Notes from the visit to the cell builder. They sell machine-tending and packing cells to small workshops through dealers, who install and repair them. They want a six-axis robot arm of their own. They already have the controller, with 200 V servo outputs.

- Volume: 1,000 a year. Works cost: up to €8,000 an arm, without controller.
- Payload 7 kg. Reach 927 mm from the base axis to the wrist centre.
- In a hard stop the load counts as 140 N on the tool face. Allowed load moments on axes 4, 5 and 6: 12, 12 and 7 N·m.
- Travel and speed, from the base up:
  - axis 1: ±170°, 270°/s
  - axis 2: −65° to +150°, 280°/s
  - axis 3: −72° to +190°, 300°/s
  - axis 4: ±190°, 450°/s
  - axis 5: ±135°, 450°/s
  - axis 6: ±360°, 720°/s
- Repeatability ±0.05 mm. 20,000 running hours before an overhaul.
- Two fitters lift it onto its stand: 40 kg at most.
- The stands exist: a 220 mm square plinth with four M10 threads on a 160 mm square. Plugs may overhang at the back.
- Arms work side by side between machines, so none may be wider than 250 mm. Ahead of the elbow, 150 mm is the limit, because that part goes through machine doors.
- Grippers fit ISO 9409-1-31.5-4-M5. They need fifteen signal wires and two 6 mm air lines, brought up to the elbow with nothing loose to snag.
- Indoor workshop, dusty, not washed down. No grease may drip on packed goods.
- A dealer's fitter must be able to change any motor or belt with hand tools while the arm stays bolted down. He must also find each axis's zero again without measuring equipment.

The designer's answer:

**What hangs on the shoulder**

I split the reach into a 40 mm offset of the shoulder, a 445 mm lower arm and a 440 mm forearm set 40 mm above the elbow axis: 40 + 445 + √(440² + 40²) = 927 mm. The tool face lies 80 mm beyond the wrist centre.

The note allows 12 N·m about axis 5. With 7 kg that is a lever of 175 mm, so the load's centre may lie 95 mm beyond the tool face. Stretched out level, the load puts 7 × 9.81 × 1.062 = 73 N·m on the shoulder. I estimate 79 N·m more for the arm itself, so J2 holds about 152 N·m. The same sum gives about 61 N·m at J3. With 140 N on the tool face they need about 214 and 92 N·m.

Repeatability of ±0.05 mm at this reach asks for reducers without backlash, so every axis gets a strain-wave unit with a crossed-roller output bearing. The speeds then set the ratios, because I let the motors run to 6,000 rpm. J2 at 280°/s is 46.7 rpm; with 128:1 its motor turns at 5,970 rpm. A 600 W motor of 1.91 N·m gives 1.91 × 128 × 0.75 = 183 N·m continuously, and the size 32 reducer allows a peak of 433. J3 has 400 W, 111:1 and a size 25 reducer: 106 N·m rated, 204 peak.

**Staying under 250 mm wide**

The simplest shoulder has its motor in line with the reducer. The reducer fits inside a drum 144 mm long, but the motor is 146 mm long and would start at the cheek, 81 mm from the middle. It would end at 227 mm, where I have 125. So both arm motors lie across the hollow bridge of the lower arm, 152 and 218 mm above J2, and drive their reducers by 15 mm toothed belts. Carrying them costs J2 only 7 N·m. With moulded covers the arm is 224 mm wide.

The J2 belt pulls 433 / (100 × 0.75) / 0.02547 = 227 N at the peak, of the 268 N I allow.

The lower arm has two cheeks. The right one carries the reducer. The left one turns on a 50 × 65 mm ball bearing round a hollow trunnion, and the leads pass through its bore. They twist on the joint's axis and need no loop outside. A single cheek would be lighter, but it would put the whole tilting load on the reducer's bearing and leave no such passage.

The belts also load the input shafts. At 115 N a run, J3's outer 6201 bearing carries 230 × (16 + 16.5) / 16 = 470 N. At a mean of 2,000 rpm it lasts (6,800 / 470)³ × 10⁶ / 120,000 = 25,000 h. With the two bearings side by side it would carry 610 N and last under 12,000 h, so a 6 mm spacer parts them. J2 has room for 14 mm.

**Turning on a 220 mm plinth**

The leads should rise through the middle of J1, and a motor under the reducer would block them. I hang a 400 W motor 46.25 mm off the axis and drive a hollow size 32 reducer through a hardened spur pair, 28 to 46 teeth. The pair's 0.08 mm of backlash is divided by 80 in the reducer. At the stretched tool face it is 0.08 / 28.75 / 80 × 1,007 = 0.035 mm in all, at the nominal centres. The foot is about 199 by 195 mm. J2's peak torque pulls each floor bolt on one side with 433 / 0.16 / 2 = 1.4 kN.

**A wrist for machine doors**

J4 has a hollow 150 W motor in line with a hollow reducer, and the wrist's leads pass through both in a 14 mm bore. It is the one special motor. The other five have standard frames with shortened shafts, because six hollow motors would not suit the cost aim.

The two 100 W wrist motors are 84 mm long and lie across the forearm, 126 and 183 mm behind the wrist centre. Under its covers the forearm is 113 mm wide, and 134 mm across its corners, which counts when J4 rolls it. I could put the J6 motor behind its reducer in the nose, but that moves the tool 84 mm out and adds 7 × 9.81 × 0.084 = 5.8 N·m to J5, which would then hold 17.8 of its 19 N·m. Instead, a belt, a shaft on the J5 axis and a pair of mitre gears bring the drive round the bend. In return, bending J5 also turns J6's input, and the controller must correct for it.

**Castings, covers and leads**

The seven structural parts are hollow and full of bosses. Milled from solid, the lower arm alone would start as a block of 145 × 192 × 559 mm, or 42 kg. Pressure dies for such cored shapes are too dear at 1,000 a year. I choose sand castings in A356, with 1.5° of draft and about 2 mm of stock on machined faces. Iron would break the 40 kg limit.

Five PC-ABS covers need four moulds, because one forearm cover fits both sides. Flat lids, connector plates and the wrist's motor plates are laser-cut steel. Caps and rings are turned from 6061, shafts from 42CrMo4.

Every reducer output is centred by a pilot and clocked by a diamond pin, so no link is aligned by hand. The mitre gears' backlash is set with two shims, one on each side of the flange of J6's bearing cartridge and nominally 0.3 mm thick. Taking 0.2 mm from one and adding it to the other changes the backlash by 0.2 × 2 × tan 20° × sin 45° = 0.10 mm, and the reducer still clamps the cartridge. Twelve M5 screws hold J2's reducer to the cheek by friction: 12 × 7 kN × 0.15 × 0.05 m = 630 N·m.

Fourteen lines rise through J1, cross the shoulder and run up the left cheek under padded clamps. The signal wires and air tubes end in sockets on top of the elbow. In the joints, polymer tubes and liners guide the lines. Lip seals and O-rings close the grease rooms, except at the output bearings of J2, J3, J5 and J6, where no seal is drawn yet.

**Putting together, taking apart**

The turret goes onto the base with its J1 reducer and is screwed from below; the gear case and J1 motor follow from there. The lower arm is lowered over the drum, then come trunnion, input cap, motor and belt. The elbow is mounted the same way. The forearm is built on the bench and screwed on from the rear. The leads are threaded before the wrist motors go in.

Zero is found with a key across J1 and with pins through reamed holes on J2, J3 and J5. J4 and J6 each have a pair of holes that a gauge brings into line. Two pins alone would swing with the joint: 3° off zero, J6's holes are only 0.05 mm further apart. So J4's gauge also sits with a V on the 90 mm ring ahead of the elbow, and J6's with a spigot in the 20 mm recess of the tool face. One pin then clocks the gauge to that part, and the other enters only at zero. With 0.04 mm of play in each fit, J4 can be 0.04 / 45 rad = 0.05° off either way, and J6 0.04 / 15.75 rad = 0.15°, because its tool pin stands nearer to the axis. Both gauges come with the arm, but are still to be drawn. When the J2 or J3 motor or its belt comes off, the brake no longer holds that joint, so the arm must be propped. An adjustable brace for this must come with the arm and hold 152 N·m at J2 and 61 at J3; where it grips is still to be worked out. The gripper and its load come off first, which leaves J2 only the estimated 79 N·m. They must also come off before work on the motors and belts of J4 to J6, which lose their brakes too. J4's reducer has four screws of its own, which hold the forearm while the motor is off; the wrist's leads must first be drawn back through that motor.

**Against the note**

- Payload, 140 N case and wrist moments: met on these sums. J2 holds 152 of 183 N·m, J3 61 of 106. With the 140 N they need 214 and 92 N·m of their peaks of 433 and 204. J4, J5 and J6 hold 12 of 22, 12 of 19 and 7 of 9.
- Reach: met, 927 mm.
- Speeds: met at motor speeds up to 6,000 rpm, except that J6 can lose about 1 % while J5 bends at full speed. That stays open until its motor is cleared for 6,000 + 75 = 6,075 rpm.
- Travel: met on nominal sizes. Buffers lie 1° past each end on J1 to J3. The stronger stops must keep this travel free; on J1 that leaves 360 − 340 = 20° for lug, post and both buffers. At 135° a grease boss on the wrist clears the fork by only 1 mm, between two cast faces. Sand castings can stray by more, so J5's full travel isn't shown: the boss must be lowered or the fork cut deeper, and the first castings must be tried.
- Repeatability: to be tested.
- 20,000 hours: the input bearings of J2 and J3 meet it on paper, with 44,000 and 25,000. Reducers, other bearings, belts and twisting leads are to be tested.
- Mass: met on an estimate of 34 kg for the arm as drawn, to be weighed. The taller base and stronger stops must stay within the other 6 kg.
- Widths: met, 224 mm, and 134 mm for the forearm at its worst roll with the wrist in line. Plinth, bolt square and tool face: met, with a foot of 199 by 195 mm, four 12 mm holes on a 160 mm square and four M5 threads on a 31.5 mm circle.
- Signal and air lines: met up to the elbow, with fifteen cores and two 6 mm tubes inside the arm.
- Grease: not shown. The output bearings of J2, J3, J5 and J6 need seals before release; then all joints are to be tested for drips.
- Dust: to be tested, once those seals are in.
- Zero without measuring equipment: met on J1, J2, J3 and J5; J4 and J6 need the two gauges that come with the arm, which are still to be drawn.
- Motor and belt changes: missed on J1, whose motor comes out from below, so the base must be unbolted and lifted. The base needs a lidded opening in its front wall, and more height to draw the pinion down; both have to be worked out, and may cost stiffness and mass. Missed on J2 and J3 too, until the brace that holds the arm is worked out. Met on J5 and J6 with the gripper off. To be tested on J4, where five leads must first be drawn out of the 14 mm bore and their plugs may have to come off.
- Cost: not costed. Parts and labour must be priced against the €8,000 before release. Sand castings, standard motor frames and the shared forearm cover serve it.

The stops are a weak spot. The peak torque presses J2's buffer with 433 / 0.0465 / 288 mm² = 32 MPa, averaged over its section, which I haven't shown that the urethane bears, and no stop absorbs a full-speed crash; the controller must brake first. In case it fails to, the stops of J1 to J3 must be made to halt the arm from full speed with 7 kg. Their buffers, and the castings and bearings that take the blow, have to be worked out and crash-tested, and may need a larger drum and base. Even the peak torque puts 433 / 0.0465 = 9.3 kN on J2's dog, most of it borne by the left cheek's ball bearing, whose static rating is about 7 kN. J4 to J6 have no hard stop. An overrun of J4 would wring the wrist's leads, so a stop or a monitored limit has to be worked out for it. The covers lie on liquid gasket, and I claim no IP rating.

The model that follows has neither the brace, nor the opening in the base, nor the stronger stops, nor the missing output seals, nor more room for the wrist's grease boss. All five hold up its release: the brace and the stops because someone could be hurt, the seals because grease could drip on packed goods, the opening and the boss's room because they alter castings.

design.py (build123d, millimetres) builds the pieces and their assembly, and ends with product, the parts list, where each made piece names the folder of its shop programs. Part 1 of 5:

FILE: design.py
"""Six-axis handling robot, 7 kg at 927 mm. Cast aluminium links, strain-wave reducers, AC servo motors, moulded covers."""

import math
from dataclasses import dataclass
from functools import cache
from itertools import groupby

from build123d import *


# ---------------------------------------------------------------- axes
SHOULDER_X, SHOULDER_Z = 40, 330  # J2 ahead of J1, and above the floor
ARM_LENGTH, ELBOW_RISE, FOREARM_LENGTH, HAND_LENGTH = 445, 40, 440, 80
J2 = Vector(SHOULDER_X, 0, SHOULDER_Z)
J3 = J2 + (0, 0, ARM_LENGTH)
J4 = J3 + (0, 0, ELBOW_RISE)
J5 = J4 + (FOREARM_LENGTH, 0, 0)
J1_RANGE, J2_RANGE, J3_RANGE, OVERRUN = (-170, 170), (-65, 150), (-72, 190), 1  # their buffers are met this many degrees past each end

STOCK = 2  # on cast faces that are machined
WALL = 6  # of the castings
DRAFT = math.tan(math.radians(1.5))
FRONT, REAR, LEFT, RIGHT, UP, DOWN = (1, 0, 0), (-1, 0, 0), (0, 1, 0), (0, -1, 0), (0, 0, 1), (0, 0, -1)
PITCH = {3: 0.5, 4: 0.7, 5: 0.8, 6: 1.0, 8: 1.25, 10: 1.0}
TAP_DRILL = {3: 2.5, 4: 3.3, 5: 4.2, 6: 5.0, 8: 6.8, 10: 9.0}
CLEAR = {3: 3.4, 4: 4.5, 5: 5.5, 6: 6.6, 8: 9.0}
LEAD_IN = 0.5  # at the mouth of a seat
PILOT_PLAY, JOURNAL_GRIP, RING_GRIP = 0.03, 0.006, 0.02  # off a pilot's diameter; on a bearing's ground journal (k5); off the seat of a pressed outer ring (N7)
JOURNAL_PLAY = 0.02  # off the ground journal of a floating bearing (g6)
GATE_HALF, GATE_IN, GATE_DEEP, GATE_CORNER = 7.5, 2.5, 0.6, 3.2  # a pocket in the rim takes the stub of a cover's gate, and the liquid gasket fills it
ZERO_PIN, SMALL_ZERO_PIN = 4, 3  # reamed holes that line up across J2 to J6 when the axis stands at zero
POINT, SINK = math.tan(math.radians(20)) / 2, 2.24  # a drill's point and a countersink, by the diameter


# ---------------------------------------------------------------- outlines and bodies
def tangents(circles):
    """Where a line that runs anticlockwise round circles (u, v, r) leaves each and meets the next. A negative r is a hollow."""
    runs = []
    for (u0, v0, r0), (u1, v1, r1) in zip(circles, [*circles[1:], circles[0]]):
        a = math.atan2(v1 - v0, u1 - u0) - math.asin((r1 - r0) / math.hypot(u1 - u0, v1 - v0))
        runs.append(((u0 + r0 * math.sin(a), v0 - r0 * math.cos(a)), (u1 + r1 * math.sin(a), v1 - r1 * math.cos(a)), a))
    return runs


def outline(circles, inset=0.0, on=Plane.XY):
    """The closed wire of arcs and tangents round the circles, moved in by inset."""
    circles = [(u, v, r - inset if abs(r) > 1e-9 else 0) for u, v, r in circles]
    runs, edges = tangents(circles), []
    for (u, v, r), before, after in zip(circles, [runs[-1], *runs], runs):
        if r:
            turn = math.copysign((math.copysign(1, r) * (after[2] - before[2])) % math.tau, r)
            a = before[2] + turn / 2
            edges.append(Edge.make_three_point_arc(before[1], (u + r * math.sin(a), v - r * math.cos(a)), after[0]))
        edges.append(Edge.make_line(after[0], after[1]))
    return Wire(edges).moved(on.location)


def corners(points):
    """The circles that round the corners (u, v, r) of an anticlockwise polygon."""
    circles = []
    for a, (u, v, r), c in zip([points[-1], *points], points, [*points[1:], points[0]]):
        p, q = Vector(a[0] - u, a[1] - v).normalized(), Vector(c[0] - u, c[1] - v).normalized()
        centre = Vector(u, v) + (p + q) * (r / abs(p.cross(q).Z))
        circles.append((centre.X, centre.Y, math.copysign(r, q.cross(p).Z)))
    return circles


def oblong(u0, u1, v0, v1, r):
    return corners([(u0, v0, r), (u1, v0, r), (u1, v1, r), (u0, v1, r)])


def both_sides(half):
    """A polygon's corners from those with u >= 0, listed upward."""
    return [*half, *((-u, v, r) for u, v, r in reversed(half) if u)]


def from_below(circles):
    return [(u, -v, r) for u, v, r in reversed(circles)]


def at_x(x):
    return Plane.YZ.offset(x)


def at_y(y):
    return Plane.XZ.offset(-y)


def at_z(z):
    return Plane.XY.offset(z)


def flow(*wires):
    return Solid.make_loft(list(wires))


def ruled(*wires):
    return Solid.make_loft(list(wires), ruled=True)


def slab(circles, plane, height, inset=0.0):
    return Solid.extrude(Face(outline(circles, inset, plane)), plane.z_dir * height)


def spun(profile, at=(0, 0, 0), out=UP):
    """A round body from (diameter, distance along out) pairs; its ends are closed to the axis."""
    points = [(0, profile[0][1]), *((d / 2, h) for d, h in profile if d), (0, profile[-1][1])]
    body = Solid.revolve(Face(Wire.make_polygon([(r, 0, h) for r, h in points])), 360, Axis.Z)
    return body.moved(Plane(at, z_dir=out).location)


def hoop(profile):
    """A ring round Z from the (diameter, z) corners of its section."""
    return Solid.revolve(Face(Wire.make_polygon([(d / 2, 0, z) for d, z in profile])), 360, Axis.Z)


def tube(outer, inner, start, end):
    return hoop([(inner, start), (outer, start), (outer, end), (inner, end)])


def rod(d, start, end, at=(0, 0, 0), out=UP):
    return spun([(d, start), (d, end)], at, out)


def cone(d, start, end, at=(0, 0, 0), out=UP):
    """A drafted rod, d across at start and smaller at end."""
    return spun([(d, start), (d - 2 * DRAFT * abs(end - start), end)], at, out)


def barrel(d, half, at=(0, 0, 0)):
    """A drum along Y, d across at its ends and drafted from its middle."""
    return spun([(d, -half), (d + 2 * DRAFT * half, 0), (d, half)], at, LEFT)


def drafted(circles, half, inset=0.0):
    """An outline in the side view, half to each side, drafted from its middle."""
    return ruled(*(outline(circles, inset - DRAFT * (half - abs(y)), at_y(y)) for y in (-half, 0, half)))


def dome(circles, rise, edge, wall=0.0):
    """The outside of a cover on z = 0, whose rim rolls over to its crown within edge; with wall, the room in it."""
    turns = [math.radians(a) for a in (0, 15, 30, 45, 60, 75, 86)]
    lifts = [math.sin(t) / math.sin(turns[-1]) for t in turns]
    return flow(*(outline(circles, wall + (edge - wall) * (1 - math.cos(t)) + 2 * DRAFT * rise * h, at_z((rise - wall) * h)) for t, h in zip(turns, lifts)))


def ring_of(count, pcd, start=0.0, centre=(0, 0)):
    return [(centre[0] + pcd / 2 * math.cos(a), centre[1] + pcd / 2 * math.sin(a)) for a in (math.radians(start + 360 * k / count) for k in range(count))]


def polar(r, angle):
    return r * math.cos(math.radians(angle)), r * math.sin(math.radians(angle))


def four(u, v, centre=(0, 0)):
    return [(centre[0] + a * u, centre[1] + b * v) for a, b in ((1, 1), (-1, 1), (-1, -1), (1, -1))]


def on(plane, points):
    return [plane.from_local_coords((u, v, 0)) for u, v in points]


def arc_slot(plane, r, wide, start, end, high, square=False):
    """A slot round the plane's origin between two angles. Its ends are round, or the first is square."""
    def tip(angle, way):
        return Vector(polar(r, angle)) + Vector(polar(wide / 2, angle + 90 * way))

    outer, inner = ([Vector(polar(r + side * wide / 2, a)) for a in (start, (start + end) / 2, end)] for side in (1, -1))
    first = Edge.make_line(inner[0], outer[0]) if square else Edge.make_three_point_arc(inner[0], tip(start, -1), outer[0])
    edges = [Edge.make_three_point_arc(*points) for points in (outer, (outer[2], tip(end, 1), inner[2]), inner[::-1])]
    return Solid.extrude(Face(Wire([first, *edges])), (0, 0, high)).moved(plane.location)


def blend(builder, bodies, radius, mode=Mode.ADD, where=lambda p: True):
    """Adds the bodies to the part, or takes them away, and rounds the creases that this leaves."""
    skins = [builder.part.shell(), *(body.shell() for body in bodies)]
    near = lambda edge, skin: all(skin.distance_to(edge @ t) < 2e-3 for t in (0.3, 0.7))
    add(bodies, mode=mode)
    fillet([e for e in builder.edges() if where(e @ 0.5) and any(near(e, s) for s in skins[1:]) and near(e, skins[0])], radius)


# ---------------------------------------------------------------- machined features; out points from the work to the tool
@dataclass
class Holes:
    """Holes that start at the points. kind: drill, ream, tap (d is the thread), sink (d is the screw) or spot (flat, from depth above the points)."""

    name: str
    out: tuple
    points: list
    d: float
    depth: float
    kind: str = "drill"

    def drilled(self):
        """Diameter and depth of the drilled hole."""
        if self.kind == "tap":
            return TAP_DRILL[self.d], self.depth + 3 * PITCH[self.d]
        return {"ream": (round(self.d - (0.2 if self.d > 5 else 0.1), 1), self.depth + 1), "sink": (CLEAR.get(self.d), self.depth)}.get(self.kind, (self.d, self.depth))

    def solids(self):
        core, deep = self.drilled()
        profile = [(0, -deep - core * POINT), (core, -deep)]
        if self.kind == "spot":
            profile = [(self.d, 0), (self.d, self.depth)]
        elif self.kind == "sink":
            profile += [(core, (core - SINK * self.d) / 2), (SINK * self.d + 0.4, 0.2)]
        else:
            profile += [(core, -self.depth), (self.d, -self.depth)] * (self.kind != "drill") + [(self.d, 1)]
        return [spun(profile, p, self.out) for p in self.points]


@dataclass
class Seat:
    """A round seat, high above its floor at. cored: the hole that the casting has there; hole: the opening in its floor; fit: finely bored, with a lead-in."""

    name: str
    out: tuple
    at: tuple
    d: float
    high: float
    cored: float = 0
    hole: float = 0
    fit: bool = False

    def solids(self):
        mouth = [(self.d, self.high - LEAD_IN), (self.d + 2 * LEAD_IN + 0.2, self.high + 0.1)] if self.fit else [(self.d, self.high + 0.1)]
        return [spun([(self.d, 0), *mouth], self.at, self.out)]


@dataclass
class Taper:
    """The lead-in for an O-ring: a cone from the mouth at, which narrows to d over its length."""

    name: str
    out: tuple
    at: tuple
    d: float
    long: float
    angle: float

    def solids(self):
        mouth = self.d + 2 * self.long * math.tan(math.radians(self.angle))
        return [spun([(self.d, -self.long), (mouth, 0), (mouth, 0.1)], self.at, self.out)]


@dataclass
class Pocket:
    """All that lies within the circles, up to high above the plane, but for a round island (u, v, d). edge_only: the casting is open in its middle."""

    name: str
    plane: Plane
    circles: list
    high: float
    edge_only: bool = False
    island: tuple = None

    def solids(self):
        body = slab(self.circles, self.plane, self.high + 0.1)
        return [body - rod(self.island[2], -1, self.high + 1, on(self.plane, [self.island[:2]])[0], self.plane.z_dir) if self.island else body]


@dataclass
class Groove:
    """A curved slot round the plane's origin, high above its floor on the plane."""

    name: str
    plane: Plane
    r: float
    wide: float
    start: float
    end: float
    high: float

    def solids(self):
        return [arc_slot(self.plane, self.r, self.wide, self.start, self.end, self.high + 0.1)]


@dataclass
class Facing:
    """The stock above the plane, over u0, u1, v0, v1."""

    name: str
    plane: Plane
    span: tuple
    high: float = 2 * STOCK

    def solids(self):
        return [slab(oblong(*self.span, 1), self.plane, self.high + 2)]


@dataclass
class Undercut:
    """A round recess from at, wide toward the tool, cut by a disc cutter that comes in through a bore. fit: with a finish pass."""

    name: str
    out: tuple
    at: tuple
    d: float
    wide: float
    bore: float
    fit: bool = False

    def solids(self):
        return [rod(self.d, 0, self.wide, self.at, self.out)]


def machine(cuts):
    for cut in cuts:
        add(cut.solids(), mode=Mode.SUBTRACT)


def gate_pocket(rim, gate, way):
    """Takes the stub of a cover's gate, at that place on the rim's edge. way: outward from there."""
    u, v = (at + out * (GATE_HALF - GATE_IN) for at, out in zip(gate, way))
    return Pocket("room for the cover's gate", rim.offset(-GATE_DEEP), oblong(u - GATE_HALF, u + GATE_HALF, v - GATE_HALF, v + GATE_HALF, GATE_CORNER), GATE_DEEP)


def side_plane(side, y):
    """The plane y from the middle that faces to the left (1) or right (-1). On the left v runs downward."""
    return Plane((0, side * y, 0), x_dir=FRONT, z_dir=(0, side, 0))


def facing_to(out, at, x_dir):
    return Plane(Vector(out) * at, x_dir=x_dir, z_dir=out)


@dataclass
class Round:
    """A turned shape along Z. outside and inside: its start, then (diameter, up to) for each step; grooves, recesses: (root diameter, from, width), outside and inside;
    journal, land, hub: which outside steps are ground, for a bearing, a seal's lip and a pulley."""

    outside: list
    inside: list = ()
    grooves: list = ()
    recesses: list = ()
    edge: float = 0.3
    journal: int = 0
    land: int = 0
    hub: int = 0

    def profile(self, inner=False):
        """Its (diameter, z) corners in rising z, with the outer edges chamfered."""
        z, *steps = self.inside if inner else self.outside
        way, sizes, points = -1 if inner else 1, [d for d, _ in steps], []
        for (d, to), before, after in zip(steps, [None, *sizes], [*sizes[1:], None]):
            first, last = (self.edge * (n is None or way * (d - n) > 2 * self.edge + 0.2) * bool(d) for n in (before, after))
            points += [(d - 2 * way * first, z), *[(d, z + first)] * bool(first), *[(d, to - last)] * bool(last), (d - 2 * way * last, to)]
            z = to
        return points

    def solid(self):
        body = spun(self.profile())
        for hollow, points in groupby(self.profile(True) if self.inside else [], lambda p: p[0] > 0):
            if hollow:
                body -= spun(list(points))
        for root, z, wide in self.grooves:
            body -= hoop([(root, z), (root + 8, z), (root + 8, z + wide), (root, z + wide)])
        for root, z, wide in self.recesses:
            body -= rod(root, z, z + wide)
        return body


def turned(shape, cuts=()):
    with BuildPart() as piece:
        add(shape.solid())
        machine(cuts)
    return piece.part


def plate(circles, thick, holes=(), slots=(), cuts=()):
    """A flat piece on z = 0. holes: (u, v, d); slots: outlines."""
    with BuildPart() as piece:
        add(slab(circles, Plane.XY, thick) if len(circles) > 1 else rod(2 * circles[0][2], 0, thick))
        for u, v, d in holes:
            with Locations((u, v, thick)):
                Hole(d / 2, thick)
        for slot in slots:
            add(slab(slot, at_z(-1), thick + 2), mode=Mode.SUBTRACT)
        machine(cuts)
    return piece.part


def sized(points, d):
    return [(u, v, d) for u, v in points]

@dataclass(frozen=True)
class Bolts:
    count: int
    pcd: float
    m: int
    start: float = 0

    def at(self, centre=(0, 0)):
        return ring_of(self.count, self.pcd, self.start, centre)


@dataclass(frozen=True)
class Dowel:
    """A diamond pin that clocks a reducer's output to its link, half of its length in each. The pilot centres them."""

    d: float
    long: float
    r: float
    angle: float = 0

    def at(self):
        return [polar(self.r, self.angle)]


@dataclass(frozen=True)
class CupGear:
    """A cup-type strain-wave unit. z = 0 is its input face, and its output looks to -z."""

    flange_d: float
    flange: float
    body_d: float
    length: float
    mouth: float
    cup_d: float
    out_d: float
    out_thick: float
    out_proud: float
    bolts: Bolts
    out_bolts: Bolts
    cam: tuple  # the wave generator: from, to, bore
    dowel: Dowel
    spigot: tuple = (0, 0)  # at its input face: diameter, length
    spacer: float = 0  # between the input shaft's bearings on J2 and J3, whose wave generators are dished round them


@dataclass(frozen=True)
class HatGear:
    """A hollow strain-wave unit. z = 0 is the face of its circular spline, and its output looks to +z."""

    body_d: float
    body: float
    flange_d: float
    flange: float
    pilot_d: float
    pilot: float
    cup_d: float
    shaft_d: float
    bore: float
    bolts: list
    m: int
    out_bolts: Bolts
    dowel: Dowel


@dataclass(frozen=True)
class Motor:
    """A servo motor. z = 0 is its flange face, and its shaft looks to +z."""

    frame: float
    flange: float
    pilot_d: float
    bolts: Bolts
    stator: float
    brake: float
    encoder: float
    shaft_d: float
    shoulder: float
    shaft: float
    bore: float = 0

    @property
    def length(self):
        return self.stator + self.brake + self.encoder


@dataclass(frozen=True)
class Belt:
    """A toothed belt, and the groove of its pulleys."""

    pitch: float
    wide: float
    cord: float  # the pitch line, above the pulley's rim
    deep: float
    root: float
    flare: float
    tip: float


GEAR_J2 = CupGear(110, 14, 98, 56, 86, 81, 70, 14, 4, Bolts(12, 100, 5), Bolts(8, 44, 8, 22.5), (-22, -8, 12), Dowel(6, 12, 29), spacer=14)
GEAR_J3 = CupGear(93, 10, 76, 42, 66, 62, 58, 9, 3, Bolts(8, 82, 5, 35), Bolts(8, 42, 6, 22.5), (-20, -8, 12), Dowel(6, 12, 24), spacer=6)
GEAR_J5 = CupGear(59, 7.5, 55, 25, 45, 43, 38, 5, 2.5, Bolts(6, 53, 3), Bolts(6, 25, 3, 30), (-18.5, -11.5, 8), Dowel(3, 8, 14, 180))
GEAR_J6 = CupGear(55, 29.5, 55, 31.5, 38, 35, 31, 5, 2, Bolts(6, 49, 3), Bolts(6, 13.5, 3), (-16, -9, 8), Dowel(3, 8, 12.5, 270), (43, 8))
MOUTH_DEEP = 4.5
DIAMOND_LAND, DIAMOND_RELIEF, DIAMOND_PLAY = 0.3, 30, 0.05  # a diamond pin's head: its lands' width by the diameter, its flats' angle, and its play; it takes a hole that is 0.06 to 0.08 off
DIAMOND_GRIP = 0.02  # on its ground shank, which is tight in every H7 hole
SPLINE_DOWEL, SPLINE_DOWEL_LONG, SPLINE_DOWEL_IN = 5, 16, 8.3  # two diamond pins clock the circular spline of J2, and of J3, to the cheek; the cap centres it
J4_GEAR_SCREWS, J4_MOTOR_SCREWS = ([polar(27, a) for a in angles] for angles in ((75, 105, 260, 280), (45, 135, 240, 300)))  # the first four hold the forearm while the motor is off
GEAR_J1 = HatGear(115, 32, 142, 12, 100, 4, 82, 46, 34, ring_of(12, 100, 15), 5, Bolts(12, 132, 5, 15), Dowel(6, 12, 66))
GEAR_J4 = HatGear(64, 26, 80, 10, 60, 3, 44, 31, 22, [*J4_GEAR_SCREWS, *J4_MOTOR_SCREWS], 4, Bolts(12, 74, 3, 15), Dowel(3, 8, 37))
MOTOR_600 = Motor(60, 6, 50, Bolts(4, 70, 5, 45), 92, 34, 20, 14, 6, 21.7)
MOTOR_400 = Motor(60, 6, 50, Bolts(4, 70, 5, 45), 72, 34, 20, 14, 6, 21.7)
MOTOR_100 = Motor(40, 5, 30, Bolts(4, 46, 3, 45), 48, 22, 14, 8, 4.5, 11.5)
MOTOR_J4 = Motor(46, 5, 43, None, 54, 24, 18, 22, 6, 27, 17)
J4_FLANGE = oblong(-23.5, 23.5, -31.5, 31.5, 17)
J4_FLANGE_HALVES = [(0, 0, 23.5), *J4_FLANGE[2:]], oblong(-18, 18, -31.5, 0, 10)  # the lower one is narrow, to pass the J3 output screws
# J4's wave generator lies between the rotor's shoulder and a circlip. The hollow shaft runs on through a lip seal in the reducer's output, so its bore stays dry.
J4_CLIP, J4_CLIP_GROOVE, J4_SHAFT_SEAL, J4_SEAL_LAND = (26.6, 21, 1.2), 1.25, (20, 28, 4), (31, 47)
KEYS = {8: (2, 1.2, 1.0), 12: (4, 2.5, 1.8), 14: (5, 3, 2.3), 22: (4, 1.5, 1.8), 42: (6, 2.5, 2.8)}  # by shaft: width, depth in the shaft, depth in the hub; DIN 6885, but smaller on the hollow shafts of 22 and 42
BEARINGS = {"6800": (10, 19, 5), "6201": (12, 32, 10), "6805": (25, 37, 7), "6810": (50, 65, 7)}
ARM_SEAL, WRIST_SEAL = (18, 32, 5), (12, 19, 3)  # shaft, seat, width; between the grease and the bearings of each shaft that carries a pulley
ANCHOR_WIDE, ANCHOR_FOOT, ANCHOR_LONG, ANCHOR_HOLES, TIE_AT, TIE_NOTCH = 20, 22, 20, [(-5.5, 16), (5.5, 16)], 12, (2, 6)  # the bracket that the harness is tied to

# J1: heights above the floor
DECK_TOP, DECK_LOW, DECK_BORE = 186, 176, 84
J1_MODULE, J1_TEETH, J1_PINION_TEETH, J1_GEAR_Z, J1_GEAR_WIDE, J1_NOSE_D = 1.25, 46, 28, 160, 10, 42
J1_MOTOR_X = J1_MODULE * (J1_TEETH + J1_PINION_TEETH) / 2
CASE_D, CASE_Z, CASE_FLOOR, CASE_BOLTS = 146, 148, 7, Bolts(4, 130, 5, 45)
CASE_ANCHOR_Y, CASE_SEAT_DEEP, CASE_PLAY = 12.3, 5, 0.3
CASE_DOWELS, CASE_DOWEL, CASE_DOWEL_IN = [polar(CASE_BOLTS.pcd / 2, a) for a in (90, 260)], (6, 12), 7.5
CASE_PIN_TURN = -math.degrees(math.atan2(*(a - b for a, b in zip(*CASE_DOWELS))))  # the second is a diamond pin, whose lands stand square to the line between the two
J1_TUBE_D, J1_TUBE_BORE, J1_TUBE_LONG, J1_TUBE_FOOT = 33, 29, 98, 2
GLAND_D, GLAND_WIDE, GLAND_LEAD, GLAND_ANGLE, GLAND_PLAY = 35.3, 2, 1.2, 20, 0.2  # for the tube's O-ring, with a lead-in to ISO 3601-2
GLAND_Z = J1_TUBE_FOOT + GLAND_LEAD  # in the case; a collar on the tube keeps the ring above the lead-in
J1_TUBE_SCREWS = [polar(24, a) for a in (130, 215, 300)]  # clear of the motor and the harness anchor
J1_TUBE_FLANGE = [(0, 0, 18.5), *sized(J1_TUBE_SCREWS, 4)]
J1_TUBE_SEAL, J1_GUIDE_D, J1_GUIDE_GAP, J1_GUIDE_THICK, J1_GUIDE_GRIP = (32, 42, 4), 98, 1, 5, 0.07

# J2 and J3: distances from the middle of the arm
DRUM_HALF, J2_WEB, J3_WEB = 72, 8, 6
GEAR_FACE, CHEEK_IN, CHEEK_SEAT, CHEEK_FLOOR = DRUM_HALF + 1, DRUM_HALF + 2, 81, 82.5
# The grooves follow ISO 13050, H5M and H3M: a round root, flared flanks and rounded tips
BELT_5M, BELT_3M = Belt(5, 15, 0.57, 2.2, 1.6, 6, 0.5), Belt(3, 6, 0.38, 1.3, 1, 8, 0.25)
J2_PULLEYS, J3_PULLEYS, WRIST_TEETH = (25, 32), (18, 20), 22
J2_BELT, J3_BELT, J5_BELT, J6_BELT = 455, 555, 318, 432
J2_CAP_D, J3_CAP_D, TRUNNION_D, TRUNNION_FLANGE, TRUNNION_BOLTS = 90, 70, 56, 76, Bolts(6, 66, 4)
BRIDGE_X = -37
J2_ZERO, J3_ZERO, DATUM_BORE = polar(48, 45), polar(42.5, 45), 6  # the zero holes on the left; the bore from which a drum's second side is set up


def spline_dowels(gear, centre=(0, 0)):
    return ring_of(2, gear.bolts.pcd, gear.bolts.start - 180 / gear.bolts.count, centre)


def centres(belt, length, teeth):
    """The distance between two pulleys that a belt of that length asks."""
    a, b = (n * belt.pitch / math.pi for n in teeth)
    run = length - math.pi * (a + b) / 2
    return (run + math.sqrt(run**2 - 2 * (a - b) ** 2)) / 4


J2_MOTOR = (BRIDGE_X, math.sqrt(centres(BELT_5M, J2_BELT, J2_PULLEYS) ** 2 - BRIDGE_X**2))
J3_MOTOR = (BRIDGE_X, ARM_LENGTH - math.sqrt(centres(BELT_5M, J3_BELT, J3_PULLEYS) ** 2 - BRIDGE_X**2))
ARM_PLATE, ARM_PLATE_THICK = oblong(-30, 30, -30, 62, 7), 8
ARM_PLATE_SLOTS = [(u, v) for u in (-21, 10) for v in (37, 48)]  # one row behind the belt, one between its runs

# J4: distances ahead of J3
ELBOW_FRONT, J4_GEAR_X, J4_MOTOR_X = 72, 60, 52
J4_TUBE_D, J4_TUBE_WALL, J4_TUBE_X, J4_TUBE_EDGE, J4_TUBE_GRIP, GUIDE_THICK = 16, 1, -46, 0.5, 0.08, 4.5
J4_PLUGS, J4_PLUG_Z, J4_ZERO_X = [(56.5, 13), (56.5, -13)], 84, 68

# J5 and J6: distances from the wrist centre
FORK_HALF, FORK_SEAT, WRIST_MOTOR_Y, WRIST_HALF, WRIST_WEB, NOSE_X = 45, 40, 39, 31, 11, 46.5
J5_MOTOR_X, J6_MOTOR_X = (-centres(BELT_3M, n, (WRIST_TEETH, WRIST_TEETH)) for n in (J5_BELT, J6_BELT))
WRIST_PLATE, WRIST_PLATE_THICK, WRIST_PLATE_SLOTS = oblong(-20, 20, -34, 34, 5), 3, four(11, 28)
J5_PLATE_SCREWS = [(-38, 16), (-50, 0), (-38, -16)]
J5_PLUGS, J5_ZERO, J6_FACE = ring_of(2, 36, 90), (0, 24), NOSE_X - GEAR_J6.spigot[1]
J5_PLATE = [(0, 0, 30.5), *sized(J5_PLATE_SCREWS, 7)]
SLEEVE_FLANGE, SLEEVE_D, SLEEVE_BOLTS, CARTRIDGE_D, SPACER_LONG = 56, 38, Bolts(4, 46, 3, 45), 24, 8
MITRE_MODULE, MITRE_TEETH, MITRE_BACK, MITRE_BORE, MITRE_SCREW_AT = 0.8, 20, 19, 6, 15

# ---------------------------------------------------------------- base
FOOT, FOOT_HIGH, FOOT_HOLES, FOOT_DOWELS, BASE_HIGH = 194, 11, 160, [(66, -87), (-66, 87)], 199
BASE_ROWS = [(4, 93.5, 24), (70, 90.5, 34), (130, 86.5, 54), (170, 83, 73), (BASE_HIGH + STOCK, 81, 80)]  # height, half width, corner
BASE_ROOM = [(-20, 82.5, 44), (-STOCK, 83.5, 44), (70, 84.8, 46), (130, 80.5, 54), (DECK_LOW - STOCK, 77.5, 68)]
SCALLOP_AT, SCALLOP = 86, 56
PANEL_X, BOX_LOW, BOX_HIGH, BOX_TOP = -101, 65, 54, 174  # the connector box: its face, half widths and top
DATUM, DATUM_LONG, DATUM_HIGH = 97.5, 56, 7  # locating pads on the foot
PANEL_PLANE = Plane((PANEL_X, 0, 0), x_dir=RIGHT, z_dir=REAR)
PANEL_WINDOW, PANEL_SCREWS = oblong(-39, 39, 26, 151, 8), [(u, v) for v in (22, 88, 154) for u in (-44, 44)]
BOTTOM, BOTTOM_THICK, BOTTOM_SCREWS = oblong(-88, 88, -88, 88, 50), 3, four(62, 62)
# The J1 stop: a steel post with a urethane pad on each side, whose foot is let into the roof of the connector box and screwed down
STOP_FRONT, STOP_REAR, STOP_HALF, STOP_SEAT, STOP_ROOF = -82.5, -100.5, 25, 166, 15
STOP_FOOT, STOP_PLINTH, STOP_STEP, STOP_HIGH = 10, 20, 40, 54  # heights above its seat
STOP_HEAD_REAR = -94.5  # above the step the post ends behind its pads, and lets the lowered arm pass
STOP_SCREWS, STOP_PAD = [((STOP_FRONT + STOP_REAR) / 2, v) for v in (-16, 16)], (10, 20, 2)
BOLT_SEAT, BOLT_SEAT_DEEP = 23, 1.5
BASE_EARTH, BASE_EARTH_Z = (-77, 34), 14
EARTH_TAB_WIDE, EARTH_TAB_THICK = 14, 9  # for the earth screw; thinner than the rear wall, which feeds it as it freezes
J1_ZERO, J1_ZERO_DEEP = oblong(-2.5, 2.5, 77, 88, 2.4), 5  # a 5 mm key fits across base and turret when J1 stands at zero


def connector_box(room=False):
    wall, bottom = (WALL, 18) if room else (0, -STOCK)
    rear = PANEL_X + (10 if room else -1.5)
    side = corners(both_sides([(BOX_LOW - wall, -40, 1), (BOX_HIGH - wall, BOX_TOP - wall * 1.5, 24 - wall)]))
    plan = [outline(oblong(rear - DRAFT * (BOX_TOP - z) * 0.7, -40 - DRAFT * z, -90, 90, 2), 0, at_z(z)) for z in (bottom, BASE_HIGH)]
    return slab(side, at_x(-120), 90) & ruled(*plan)


def scallops(grow=0.0):
    return [spun([(SCALLOP + 2 * grow - 1, -30), (SCALLOP + 2 * grow + 10, BASE_HIGH + 20)], (*p, 0)) for p in four(SCALLOP_AT, SCALLOP_AT)]


def base_outside():
    foot = oblong(-FOOT / 2, FOOT / 2, -FOOT / 2, FOOT / 2, 17)
    with BuildPart() as base:
        add(flow(*(outline(oblong(-h, h, -h, h, r), 0, at_z(z)) for z, h, r in BASE_ROWS)))
        blend(base, scallops(), 8, Mode.SUBTRACT)
        blend(base, [connector_box()], 4)
        add(ruled(*(outline(foot, inset, at_z(z)) for z, inset in ((-STOCK, 0), (FOOT_HIGH - 2, 0.4), (FOOT_HIGH, 2)))))
        add([spun([(BOLT_SEAT - 2, FOOT_HIGH - BOLT_SEAT_DEEP), (BOLT_SEAT + 2, FOOT_HIGH + BOLT_SEAT_DEEP)], (*p, 0)) for p in four(FOOT_HOLES / 2, FOOT_HOLES / 2)], mode=Mode.SUBTRACT)
        for pad in (oblong(80, DATUM + 0.3, -DATUM_LONG / 2, DATUM_LONG / 2, 2), oblong(-DATUM_LONG / 2, DATUM_LONG / 2, -DATUM - 0.3, -80, 2)):
            add(ruled(outline(pad, 0, at_z(-STOCK)), outline(pad, 0.3, at_z(DATUM_HIGH))))
    return base.part


def base_core():
    with BuildPart() as core:
        add(ruled(*(outline(oblong(-h, h, -h, h, r), 0, at_z(z)) for z, h, r in BASE_ROOM)))
        add(scallops(WALL), mode=Mode.SUBTRACT)
        add([spun([(12, -1.5), (12, 17), (6, 21)], (u, v, 0)) for u, v in BOTTOM_SCREWS], mode=Mode.SUBTRACT)
        add(connector_box(True))
        add(slab(oblong(PANEL_X, STOP_FRONT + 6, -STOP_HALF - WALL, STOP_HALF + WALL, 4), at_z(STOP_SEAT - STOP_ROOF + 0.5), DECK_LOW - STOP_SEAT + STOP_ROOF), mode=Mode.SUBTRACT)
        add(hoop([(CASE_D - 3.6, DECK_LOW - CASE_SEAT_DEEP), (FOOT, DECK_LOW - CASE_SEAT_DEEP), (FOOT, DECK_LOW), (CASE_D - 2 * STOCK, DECK_LOW)]), mode=Mode.SUBTRACT)
        add(slab(sized([(PANEL_X, BASE_EARTH[1]), BASE_EARTH], EARTH_TAB_WIDE / 2), at_z(BASE_EARTH_Z - 1.5), EARTH_TAB_THICK), mode=Mode.SUBTRACT)
        add(spun([(DECK_BORE - 4, DECK_LOW - 5), (DECK_BORE - 4, DECK_TOP + STOCK), (GEAR_J1.body_d - 4, DECK_TOP + STOCK), (GEAR_J1.body_d - 4, BASE_HIGH), (GEAR_J1.body_d - 5.5, BASE_HIGH + 20)]))
    return core.part


def base_cuts():
    under = facing_to(DOWN, 0, FRONT)
    return {
        "foot": [
            Facing("foot", under, (-110, 102, -102, 102)),
            Pocket("recess for the bottom plate", under.offset(-BOTTOM_THICK - 2.5), [(u, v, r + 0.5) for u, v, r in BOTTOM], BOTTOM_THICK + 2.5, edge_only=True),
            Holes("floor bolts", DOWN, on(under, four(FOOT_HOLES / 2, FOOT_HOLES / 2)), 12, FOOT_HIGH + 1),
            Holes("floor dowels", DOWN, on(Plane.XY, FOOT_DOWELS), 6, FOOT_HIGH + 1, "ream"),
            Holes("bottom plate", DOWN, on(under.offset(-BOTTOM_THICK - 2.5), BOTTOM_SCREWS), 4, 8, "tap"),
            Holes("earth point", DOWN, on(at_z(BASE_EARTH_Z), [BASE_EARTH]), 10, 2, "spot"),
            Holes("earth screw", DOWN, on(at_z(BASE_EARTH_Z), [BASE_EARTH]), 4, EARTH_TAB_THICK, "tap"),
        ],
        "top": [
            Facing("top", at_z(BASE_HIGH), (-84, 84, -84, 84)),
            Seat("bore for the J1 gear", UP, (0, 0, DECK_LOW - 4), DECK_BORE, BASE_HIGH - DECK_LOW + 4, DECK_BORE - 6, DECK_BORE),
            Seat("J1 reducer seat", UP, (0, 0, DECK_TOP), GEAR_J1.body_d, BASE_HIGH - DECK_TOP, DECK_BORE, DECK_BORE, True),
            Undercut("seat of the gear case", UP, (0, 0, DECK_LOW - CASE_SEAT_DEEP - 1), CASE_D, CASE_SEAT_DEEP + 1, DECK_BORE, True),
            Holes("J1 reducer screws", UP, on(at_z(DECK_TOP), GEAR_J1.bolts), CLEAR[5], DECK_TOP - DECK_LOW + 1),
            Holes("gear case screws", UP, on(at_z(BASE_HIGH), CASE_BOLTS.at()), 5, BASE_HIGH - DECK_LOW + 2, "tap"),
            Holes("gear case dowels", UP, on(at_z(BASE_HIGH), CASE_DOWELS), CASE_DOWEL[0], BASE_HIGH - DECK_LOW + 1, "ream"),
            Pocket("seat of the J1 stop", at_z(STOP_SEAT), oblong(PANEL_X - 10, STOP_FRONT + 0.3, -STOP_HALF - 0.05, STOP_HALF + 0.05, 5.5), BASE_HIGH - STOP_SEAT),
            Holes("J1 stop screws", UP, on(at_z(STOP_SEAT), STOP_SCREWS), 8, STOP_ROOF + 3, "tap"),
            Pocket("zero slot", at_z(BASE_HIGH - J1_ZERO_DEEP), J1_ZERO, J1_ZERO_DEEP),
        ],
        "rear": [
            Facing("panel face", PANEL_PLANE, (-70, 70, -4, BOX_TOP + 8), 6),
            Pocket("panel window", PANEL_PLANE.offset(-12), PANEL_WINDOW, 12),
            Holes("lower panel screws", REAR, on(PANEL_PLANE, PANEL_SCREWS[:4]), 4, 11, "tap"),
            Holes("upper panel screws", REAR, on(PANEL_PLANE, PANEL_SCREWS[4:]), 4, 7.5, "tap"),
        ],
    }


def casting(outside, cores, cuts):
    with BuildPart() as link:
        add(outside)
        add(cores, mode=Mode.SUBTRACT)
        for setup in cuts.values():
            machine(setup)
    return link.part


def make_base():
    return casting(base_outside(), base_core(), base_cuts())


# ---------------------------------------------------------------- turret; its origin is on J1, at its lower face
TURRET_Z, TURRET_D, DRUM_D = BASE_HIGH + 1, 162, 117
DRUM = J2 - (0, 0, TURRET_Z)
SLOPE, SLOPE_OFF = 35, 61  # the back of the turret: its angle, and its distance from J2
SLOPE_PLANE = Plane(DRUM, x_dir=LEFT, z_dir=(-math.sin(math.radians(SLOPE)), 0, math.cos(math.radians(SLOPE)))).offset(SLOPE_OFF)
HATCH, HATCH_WINDOW, HATCH_SCREWS = oblong(-45, 45, 14, 82, 9), oblong(-31, 31, 26, 70, 8), four(38, 27, (0, 48))
LEDGE = [(-95, 98, 1), (0, 60, 250), (105, 52, 1), (105, 230, 1), (-95, 230, 1)]  # under the cheeks of the arm
LUG_X, LUG_WIDE, LUG_HIGH, LUG_BLEND = 94, 16, 26, 3
PAD_Z, PAD_PITCH, PAD_Y, PAD_BLEND = 42, 22, 82, 2  # for the shipping bracket
J1_SHOULDER, J1_SEAL_D, J1_SEAL_WIDE, TURRET_THROAT = DECK_TOP + GEAR_J1.body + GEAR_J1.flange - TURRET_Z, 145, 10, 93
TURRET_END, ELBOW_END, TURRET_EARTH = 42, 60, 10  # where the end wall of each drum begins; the earth screw above J2
# A steel dog in the left cheek, under J2, runs in a groove in the drum's end, between two buffers that have room to bulge. Their angles run as J2 does
J2_STOP_R, J2_GROOVE_WIDE, J2_GROOVE_DEEP, J2_BUFFER_WIDE, J2_BUFFER_SPAN = 46.5, 15, 24, 12, 20
J2_DOG_IN, J2_DOG_OUT, J2_DOG_ANGLE = 40, 52.5, 13
J2_BUFFERS_AT = [90 + end + way * (OVERRUN + J2_DOG_ANGLE) for end, way in zip(J2_RANGE, (-1, 1))]


def turret_side():
    ridge, tail = (SLOPE_PLANE.from_local_coords((0, v, 0.4)) for v in (0, 125))
    return corners([(tail.X, -STOCK, 12), (110, -STOCK, 12), (110, 85, 12), (DRUM.X + 30, DRUM.Z + 10, 12), (DRUM.X, DRUM.Z + 50, 12), (ridge.X, ridge.Z, 30), (tail.X, tail.Z, 12)])


def ledge(side, inset=0.0):
    rows = [(DRUM_HALF - inset, 0), (DRUM_HALF + 13 - inset, 12)]
    return ruled(*(outline(corners(LEDGE), -grow - inset, at_y(side * y)) for y, grow in rows))


def gear_room(gear, at):
    """The cast pocket for a reducer in a drum, open to the right."""
    floor, step = GEAR_FACE - gear.length + gear.out_proud - 1 + STOCK, GEAR_FACE - gear.flange - 1 + STOCK
    return spun([(gear.body_d - 4, floor), (gear.body_d - 2, step), (gear.flange_d - 4, step), (gear.flange_d - 2.5, DRUM_HALF + 8)], at, RIGHT)


def gear_cup(gear, at, web, relief=0):
    """The wall round that pocket, which the core leaves standing. relief: how far its back is set in round the seat of the output screws."""
    face, seat = GEAR_FACE - gear.length - web - STOCK + relief, gear.out_bolts.pcd + 14
    pad = [(seat, face - relief), (seat + 1, face)] * bool(relief)
    return spun([*pad, (gear.body_d + 4, face), (gear.body_d + 12, face + 6), (gear.body_d + 14, 50), (gear.flange_d + 12, 58), (gear.flange_d + 14, 100)], at, RIGHT)


def drum_core(d, at, end):
    """The room in a drum, with its print through the support bearing's seat."""
    return spun([(d - 3, -45), (d, 0), (d - 3, end - 4), (d - 11, end), (57, end), (55.5, DRUM_HALF + 22)], at, LEFT)


def drum_cuts(gear, at, web, d, end, zero):
    """The two sides of a drum: the reducer's pocket on the right, the support bearing on the left."""
    at, face = Vector(at), GEAR_FACE - gear.length
    right, left = (lambda y, side=side: at + (0, side * y, 0) for side in (-1, 1))
    floor, step = face + gear.out_proud - 1, GEAR_FACE - gear.flange - 1
    _, bearing_d, bearing = BEARINGS["6810"]
    return {
        "right": [
            Seat("drum face", RIGHT, right(DRUM_HALF), d + 4, STOCK + 1, gear.flange_d - 4, gear.flange_d - 4),
            Seat("room for the reducer's flange", RIGHT, right(step), gear.flange_d + 1, DRUM_HALF - step, gear.flange_d - 4, gear.body_d - 2),
            Seat("room for the reducer", RIGHT, right(floor), gear.body_d + 2, step - floor, gear.body_d - 4),
            Seat("pilot of the output", RIGHT, right(face), gear.out_d, floor - face, fit=True),
            Holes("output screws", RIGHT, on(Plane(right(face), FRONT, RIGHT), gear.out_bolts.at()), CLEAR[gear.out_bolts.m], web + STOCK + 1),
            Holes("output dowel", RIGHT, on(Plane(right(face), FRONT, RIGHT), gear.dowel.at()), gear.dowel.d, web + STOCK + 1, "ream"),
            Holes("datum bore", RIGHT, [right(face)], DATUM_BORE, web + STOCK + 1, "ream"),
        ],
        "left": [
            Seat("drum face", LEFT, left(DRUM_HALF), d + 4, STOCK + 1, 55, 55),
            Seat("bearing shoulder", LEFT, left(end - 2), bearing_d - 4, DRUM_HALF - end + 2, 55, bearing_d),
            Seat("support bearing", LEFT, left(DRUM_HALF - bearing), bearing_d - RING_GRIP, bearing, bearing_d - 4, bearing_d - 4, True),
            Seat("seat of the output screws", LEFT, right(face - web), gear.out_bolts.pcd + 16, STOCK + 1),
            Holes("zero hole", LEFT, [left(DRUM_HALF) + (zero[0], 0, zero[1])], ZERO_PIN, 6, "ream"),
        ],
    }


def turret_outside():
    pad = [(-PAD_PITCH / 2, PAD_Z, 8.5), (PAD_PITCH / 2, PAD_Z, 8.5)]
    with BuildPart() as turret:
        add(rod(TURRET_D, -20, 200))
        blend(turret, [drafted(oblong(70, LUG_X, -8, LUG_HIGH, 4), LUG_WIDE / 2)], LUG_BLEND)
        blend(turret, [ruled(outline(pad, -1, at_y(side * 74)), outline(pad, 0, at_y(side * (PAD_Y + 1.5)))) for side in (1, -1)], PAD_BLEND)
        add(drafted(turret_side(), 90), mode=Mode.INTERSECT)
        add([ledge(1), ledge(-1)], mode=Mode.SUBTRACT)
        blend(turret, [barrel(DRUM_D, DRUM_HALF + STOCK, DRUM)], 10, where=lambda p: p.X > DRUM.X and p.Z < DRUM.Z)
        add(gear_room(GEAR_J2, DRUM), mode=Mode.SUBTRACT)
    return turret.part


def turret_core():
    back = Plane(SLOPE_PLANE.offset(-8).origin, x_dir=LEFT, z_dir=SLOPE_PLANE.z_dir)
    roof = [(*tuple(back.from_local_coords((0, v, 0)))[::2], 4) for v in (0, 125)]
    with BuildPart() as core:
        add(spun([(TURRET_D - 40, J1_SHOULDER + 16), (TURRET_D - 2 * WALL, J1_SHOULDER + 24), (TURRET_D - 2 * WALL, 200)]))
        add(drafted(corners([(roof[1][0], 0, 4), (100, 0, 4), (100, 90, 4), (DRUM.X, DRUM.Z, 4), *roof]), 90, 2.4), mode=Mode.INTERSECT)
        add([ledge(1, WALL), ledge(-1, WALL)], mode=Mode.SUBTRACT)
        add(spun([(DRUM_D - 4, TURRET_END), (DRUM_D + 2, TURRET_END + 4), (DRUM_D + 2, DRUM_HALF + 10)], DRUM, LEFT), mode=Mode.SUBTRACT)
        add(drum_core(DRUM_D - 8, DRUM, TURRET_END))
        add(gear_cup(GEAR_J2, DRUM, J2_WEB), mode=Mode.SUBTRACT)
        add(spun([(0, -29), (139, -24), (139, J1_SHOULDER - STOCK - 1), (TURRET_THROAT, J1_SHOULDER - STOCK), (TURRET_THROAT, J1_SHOULDER + 18)]))
    return core.part


def turret_cuts():
    drum = drum_cuts(GEAR_J2, DRUM, J2_WEB, DRUM_D, TURRET_END, J2_ZERO)
    for name, side in (("right", -1), ("left", 1)):
        pad = side_plane(side, PAD_Y)
        drum[name] += [
            Pocket("bracket pad", pad, oblong(-28, 28, -side * PAD_Z - 14, -side * PAD_Z + 14, 11), 2),
            Holes("shipping bracket", pad.z_dir, on(at_y(side * PAD_Y), [(-PAD_PITCH / 2, PAD_Z), (PAD_PITCH / 2, PAD_Z)]), 6, 8, "tap"),
        ]
    drum["right"].append(Holes("earth screw", RIGHT, [DRUM + (0, GEAR_J2.length - GEAR_FACE, TURRET_EARTH)], 4, J2_WEB + 1, "tap"))
    floor = Plane(DRUM + (0, DRUM_HALF - J2_GROOVE_DEEP, 0), FRONT, LEFT)
    past = J2_BUFFER_SPAN - math.degrees((J2_GROOVE_WIDE - J2_BUFFER_WIDE) / 2 / J2_STOP_R)
    drum["left"].append(Groove("groove for the stop dog", floor, J2_STOP_R, J2_GROOVE_WIDE, J2_BUFFERS_AT[0] - past, J2_BUFFERS_AT[1] + past, J2_GROOVE_DEEP))
    pilot = GEAR_J1.pilot + J1_GUIDE_GAP
    under = facing_to(DOWN, 0, FRONT)
    return {
        "bottom": [
            Facing("lower face", under, (-85, LUG_X + 4, -85, 85), 6),
            Seat("room for the J1 reducer", DOWN, (0, 0, J1_SHOULDER), GEAR_J1.flange_d + 1, J1_SHOULDER, 139, TURRET_THROAT),
            Seat("J1 seal", DOWN, (0, 0, J1_SEAL_WIDE + 1), J1_SEAL_D, J1_SEAL_WIDE + 1, GEAR_J1.flange_d + 1, GEAR_J1.flange_d + 1, True),
            Seat("pilot of the J1 output", DOWN, (0, 0, J1_SHOULDER + pilot), GEAR_J1.pilot_d, pilot, TURRET_THROAT, TURRET_THROAT, True),
            Seat("seat of the tube guide", DOWN, (0, 0, J1_SHOULDER + pilot + J1_GUIDE_THICK), J1_GUIDE_D, J1_GUIDE_THICK, TURRET_THROAT, TURRET_THROAT, True),
            Holes("J1 output screws", DOWN, on(at_z(J1_SHOULDER), GEAR_J1.out_bolts.at()), 5, 9.5, "tap"),
            Holes("J1 output dowel", DOWN, on(at_z(J1_SHOULDER), GEAR_J1.dowel.at()), GEAR_J1.dowel.d, GEAR_J1.dowel.long / 2, "ream"),
            Pocket("zero slot", under.offset(-J1_ZERO_DEEP), from_below(J1_ZERO), J1_ZERO_DEEP),
        ],
        **drum,
        "back": [
            Facing("back face", SLOPE_PLANE, (-84, 84, -14, 112)),
            Pocket("hatch", SLOPE_PLANE.offset(-11), HATCH_WINDOW, 11),
            Holes("hatch screws", SLOPE_PLANE.z_dir, on(SLOPE_PLANE, HATCH_SCREWS), 4, 7.5, "tap"),
        ],
    }


def make_turret():
    return casting(turret_outside(), turret_core(), turret_cuts())


# ---------------------------------------------------------------- lower arm; its origin is on J2
ARM_REAR = -81
ARM = [(0, 0, 61), (187, 165, -180), (258, 280, -250), (0, ARM_LENGTH, 52), (ARM_REAR + 899, 190, 899), (ARM_REAR + 200, 85, 200)]
ARM_HALF, ARM_RIM, ARM_EDGE = 96, 5, 6
BRIDGE_LOW, BRIDGE_TOP, BRIDGE_WEB, BRIDGE_EDGE = 111, 258, 68, 5
BRIDGE_ROLL = [(-72, 46), (-48, 23), (-24, 5), (0, 0), (24, 5), (48, 23), (72, 42), (125, 52)]  # from its middle: how far its ends roll away
ARM_COVER_RISE, ARM_COVER_EDGE, ARM_GATE_Z = 16, 20, 187
CLAMPS, CLAMP_PITCH, EARTH_AT = [(-32, 90), (-33, 298)], 56, (-9, 318)
TOOLING_HOLES = [(-53, 50), (8, 70), (-55, 318), (-29, 354)]  # plugged after machining
BRIDGE_SCOOP = [(-61, 13), (-22, 3.5), (22, 3.5), (61, 13)]  # the hollow in the bridge's front: across, and ahead of J2
# The J2 stop as seen from the left: its dog passes a close window in the cheek, and its flange is screwed to a boss outside
J2_STOP_SEAT, J2_STOP_THICK, J2_STOP_SCREW_R, J2_STOP_SCREW_ANGLES = 87, 8, 47, (65, 115)
J2_STOP_SCREWS = [polar(J2_STOP_SCREW_R, a) for a in J2_STOP_SCREW_ANGLES]
J2_DOG = corners(both_sides([(v * math.tan(math.radians(J2_DOG_ANGLE)), v, 3.2) for v in (J2_DOG_IN, J2_DOG_OUT)]))
J2_STOP_FLANGE = [(*J2_STOP_SCREWS[0], 7.5), (0, 0, 54), (*J2_STOP_SCREWS[1], 7.5), (0, 0, -39)]
J2_STOP_BOSS = [(*polar(49.5, -J2_STOP_SCREW_ANGLES[1]), 8.5), (0, 0, 57.5), (*polar(49.5, -J2_STOP_SCREW_ANGLES[0]), 8.5), (0, 0, -40.5)]

# Each side of the elbow has a lug, which meets a pad on a block inside its cheek: the right one as J3 folds, the left one as it opens
J3_LUG_LOW, J3_LUG_TOP, J3_LUG_END, J3_LUG_LONG, J3_LEFT_LUG = 3, 17, 70, 56, 15
J3_PAD_WIDE, J3_PAD_HIGH, J3_PAD_THICK, J3_BLOCK_Y, J3_BLOCK_LONG = 16, 13, 8, 59, 18


def round_the_rim(circles, inset, marks):
    """Screw places that lie inset from the outline, nearest the marks, each with the way out to the edge."""
    line, places = outline(circles, inset), []
    for mark in marks:
        p = line.distance_to_with_closest_points((*mark, 0))[1]
        way = (outline(circles).distance_to_with_closest_points(p)[1] - p).normalized()
        places.append((round(p.X, 1), round(p.Y, 1), way))
    return places


ARM_SCREWS = round_the_rim(ARM, 7, [(36, 52), (2, 176), (7, 320), (33, 400), (-52, 418), (-66, 338), (-75, 167), (-70, 40)])


def arm_window(upper, grow=0.0):
    """The gap between the cheeks, above or below the bridge."""
    wires = []
    for x, roll in BRIDGE_ROLL:
        if upper:
            half = [(65, BRIDGE_TOP - roll, 46), (CHEEK_IN, 375, 200), (CHEEK_IN, ARM_LENGTH + 90, 1)]
        else:
            half = [(CHEEK_IN, -100, 1), (CHEEK_IN, BRIDGE_LOW + roll * 0.6, 30)]
        wires.append(outline(corners(both_sides(half)), -grow, at_x(BRIDGE_X + x)))
    return flow(*wires)


def bridge_scoop():
    section = [*((x, y, 40) for y, x in BRIDGE_SCOOP[2:0:-1]), *((x, y, 0) for y, x in (BRIDGE_SCOOP[0], (BRIDGE_SCOOP[0][0], 90), (BRIDGE_SCOOP[3][0], 90), BRIDGE_SCOOP[3]))]
    return slab(corners(section), at_z(BRIDGE_LOW - 5), BRIDGE_TOP - BRIDGE_LOW + 10)


def j3_stop(side):
    """The middle of the face on which a J3 pad lies, in the lower arm. Its Z points to the lug."""
    angle, face = (J3_RANGE[0] - OVERRUN, J3_LUG_LOW) if side < 0 else (J3_RANGE[1] + OVERRUN + J3_LEFT_LUG, J3_LUG_TOP)
    middle = (J3_LUG_END - J3_PAD_WIDE / 2, side * (J3_BLOCK_Y + 0.5 + J3_PAD_HIGH / 2), face + side * J3_PAD_THICK)
    return Pos(0, 0, ARM_LENGTH) * Rot(0, -angle, 0) * Pos(middle) * Rot(90 + 90 * side, 0, 0)


def j3_block(side):
    shape = oblong(-J3_PAD_WIDE / 2 - 0.5, J3_PAD_WIDE / 2 + 0.5, -J3_BLOCK_LONG, 0, 2)
    return slab(shape, at_y(J3_PAD_HIGH / 2 + 0.5), CHEEK_IN + 3 - J3_BLOCK_Y).moved(j3_stop(side))


def arm_tray(side, top):
    """The shallow room under a cover."""
    with BuildPart() as tray:
        add(ruled(outline(ARM, ARM_RIM + 0.5, at_y(side * CHEEK_FLOOR)), outline(ARM, ARM_RIM + 0.5 - 1.3 * DRAFT * (top - CHEEK_FLOOR), at_y(side * top))))
        add([spun([(11.5, CHEEK_FLOOR - 1), (10, top + 1)], (u + way.X, 0, v + way.Y), (0, side, 0)) for u, v, way in ARM_SCREWS], mode=Mode.SUBTRACT)
        if side > 0:
            add(ruled(outline(J2_STOP_BOSS, -0.5, at_y(CHEEK_FLOOR - 1)), outline(J2_STOP_BOSS, 0, at_y(J2_STOP_SEAT + STOCK))), mode=Mode.SUBTRACT)
    return tray.part


def arm_cheeks():
    """Both cheeks and the bridge, with a pad for each reducer."""
    with BuildPart() as arm:
        add(drafted(ARM, ARM_HALF + STOCK))
        blend(arm, [arm_window(False), arm_window(True)], ARM_EDGE, Mode.SUBTRACT)
        blend(arm, [bridge_scoop()], BRIDGE_EDGE, Mode.SUBTRACT)
        add([j3_block(1), j3_block(-1)])
        add([spun([(gear.flange_d, GEAR_FACE - 1.5), (gear.flange_d + 3, CHEEK_IN + 4)], (0, 0, z), RIGHT) for gear, z in ((GEAR_J2, 0), (GEAR_J3, ARM_LENGTH))])
    return arm.part


def arm_trays():
    return [arm_tray(side, ARM_HALF + 5) for side in (1, -1)]


def bridge_core():
    room = oblong(BRIDGE_X - 33, BRIDGE_X + 33, 104, 284, 8)
    with BuildPart() as core:
        add(ruled(outline(room, 0, at_y(-BRIDGE_WEB)), outline(room, -2.2, at_y(0)), outline(room, 0, at_y(CHEEK_FLOOR + 0.5)), outline(room, 1.5, at_y(ARM_HALF + 25))))
        add([arm_window(True, 5.5), arm_window(False, 5.5)], mode=Mode.SUBTRACT)
        add([spun([(9, 62), (11.5, 72), (11.5, CHEEK_FLOOR - 1), (10, ARM_HALF + 30)], (u + way.X, 0, v + way.Y), LEFT) for u, v, way in ARM_SCREWS if 100 < v < 290], mode=Mode.SUBTRACT)
    return core.part


def arm_cuts():
    right, left = side_plane(-1, CHEEK_SEAT), at_y(CHEEK_SEAT)
    rim = [(u, v) for u, v, _ in ARM_SCREWS]
    thick = CHEEK_SEAT - GEAR_FACE
    cuts = {
        "jig": [Holes("tooling holes", (0, side, 0), on(at_y(side * CHEEK_FLOOR), TOOLING_HOLES), 6, 15, "tap") for side in (1, -1)],
        "right": [Facing("rim", side_plane(-1, ARM_HALF), (-86, 66, -66, ARM_LENGTH + 56)), Holes("cover screws", RIGHT, on(at_y(-ARM_HALF), rim), 4, 8.5, "tap")],
        "left": [Facing("rim", side_plane(1, ARM_HALF), (-86, 66, -ARM_LENGTH - 56, 66)), Holes("cover screws", LEFT, on(at_y(ARM_HALF), rim), 4, 8.5, "tap")],
    }
    for name, gear, cap, z, zero in (("J2", GEAR_J2, J2_CAP_D, 0, J2_ZERO), ("J3", GEAR_J3, J3_CAP_D, ARM_LENGTH, J3_ZERO)):
        cuts["right"] += [
            Seat(f"{name} cap face", RIGHT, (0, -CHEEK_SEAT, z), gear.bolts.pcd + 10.5, 2),
            Seat(f"{name} cap bore", RIGHT, (0, 3 - GEAR_FACE, z), cap, thick + 3, fit=True),
            Undercut(f"{name} reducer face", RIGHT, (0, 3 - GEAR_FACE, z), gear.flange_d + 6, 3, cap),
            Holes(f"{name} reducer screws", RIGHT, on(right, gear.bolts.at((0, z))), CLEAR[5], thick + 1),
            Holes(f"{name} reducer dowels", RIGHT, on(right, spline_dowels(gear, (0, z))), SPLINE_DOWEL, thick + 1, "ream"),
        ]
        cuts["left"] += [
            Seat(f"{name} trunnion face", LEFT, (0, CHEEK_SEAT, z), TRUNNION_FLANGE + 2, 2),
            Seat(f"{name} trunnion bore", LEFT, (0, CHEEK_IN - 1, z), TRUNNION_D, thick, fit=True),
            Holes(f"{name} trunnion screws", LEFT, on(left, TRUNNION_BOLTS.at((0, z))), 4, thick + 1, "tap"),
            Holes(f"{name} zero hole", LEFT, [Vector(zero[0], CHEEK_FLOOR, z + zero[1])], ZERO_PIN, thick + 2, "ream"),
        ]
    for name, side in (("right", -1), ("left", 1)):
        cuts[name].append(gate_pocket(side_plane(side, ARM_HALF), (ARM_REAR, -side * ARM_GATE_Z), (-1, 0)))
    (_, low), (_, high) = J2_MOTOR, J3_MOTOR
    tails = [(BRIDGE_X + u, z + way * v) for z, way in ((low, -1), (high, 1)) for u, v in ARM_PLATE_SLOTS]
    cuts["right"] += [
        Pocket("seat of the motor plates", right, oblong(BRIDGE_X - 30.7, BRIDGE_X + 30.7, low - 65, high + 65, 7), 2),
        Pocket("window for the motors", side_plane(-1, BRIDGE_WEB - 9), oblong(BRIDGE_X - 30.7, BRIDGE_X + 30.7, low - 32, high + 32, 5.5), CHEEK_SEAT - BRIDGE_WEB + 9),
        Holes("motor plate screws", RIGHT, on(right, tails), 4, 8.4, "tap"),
    ]
    stop, boss = side_plane(1, J2_STOP_SEAT), J2_STOP_SEAT - CHEEK_IN
    cuts["left"] += [
        Groove("seat of the J2 stop", stop, J2_STOP_SCREW_R, 16, J2_STOP_SCREW_ANGLES[0] - 8, J2_STOP_SCREW_ANGLES[1] + 8, STOCK),
        Pocket("window for the J2 stop", stop.offset(-boss - 0.5), [(u, v, r + 0.03) for u, v, r in J2_DOG], boss + 0.5),
        Holes("J2 stop screws", LEFT, on(stop, J2_STOP_SCREWS), 6, boss + 2, "tap"),
    ]
    feet = [(u + side * CLAMP_PITCH / 2, v) for u, v in CLAMPS for side in (1, -1)]
    cuts["left"] += [Pocket("clamp seat", side_plane(1, CHEEK_SEAT), oblong(u - 35, u + 35, -v - 9, -v + 9, 5.5), 2) for u, v in CLAMPS]
    cuts["left"] += [Holes("earth point", LEFT, on(left, [EARTH_AT]), 10, 2, "spot"), Holes("lower clamp and earth screws", LEFT, on(left, [*feet[:2], EARTH_AT]), 4, 14, "tap"), Holes("upper clamp screws", LEFT, on(left, feet[2:]), 4, 7.6, "tap")]
    return cuts


def make_lower_arm():
    return casting(arm_cheeks(), [*arm_trays(), bridge_core()], arm_cuts())


# ---------------------------------------------------------------- elbow; its origin is on J3
ELBOW_D, ELBOW_REAR, ELBOW_TOP = 100, -52, 89
ELBOW_ROWS = [(ELBOW_REAR - 5, 51.5, -35, 78, 34), (-20, 55, -40, 85, 34), (20, 55, -34, 86.5, 36), (50, 52, -14, 86.5, 45), (ELBOW_FRONT + 5, 45.5, -5.5, 85.5, 44)]  # x, half width, bottom, top, corner
ELBOW_PAD = [(56, -46, 60, 48, 20), (94, -44, 41, 32, 12)]  # height, from x, to x, half width, corner
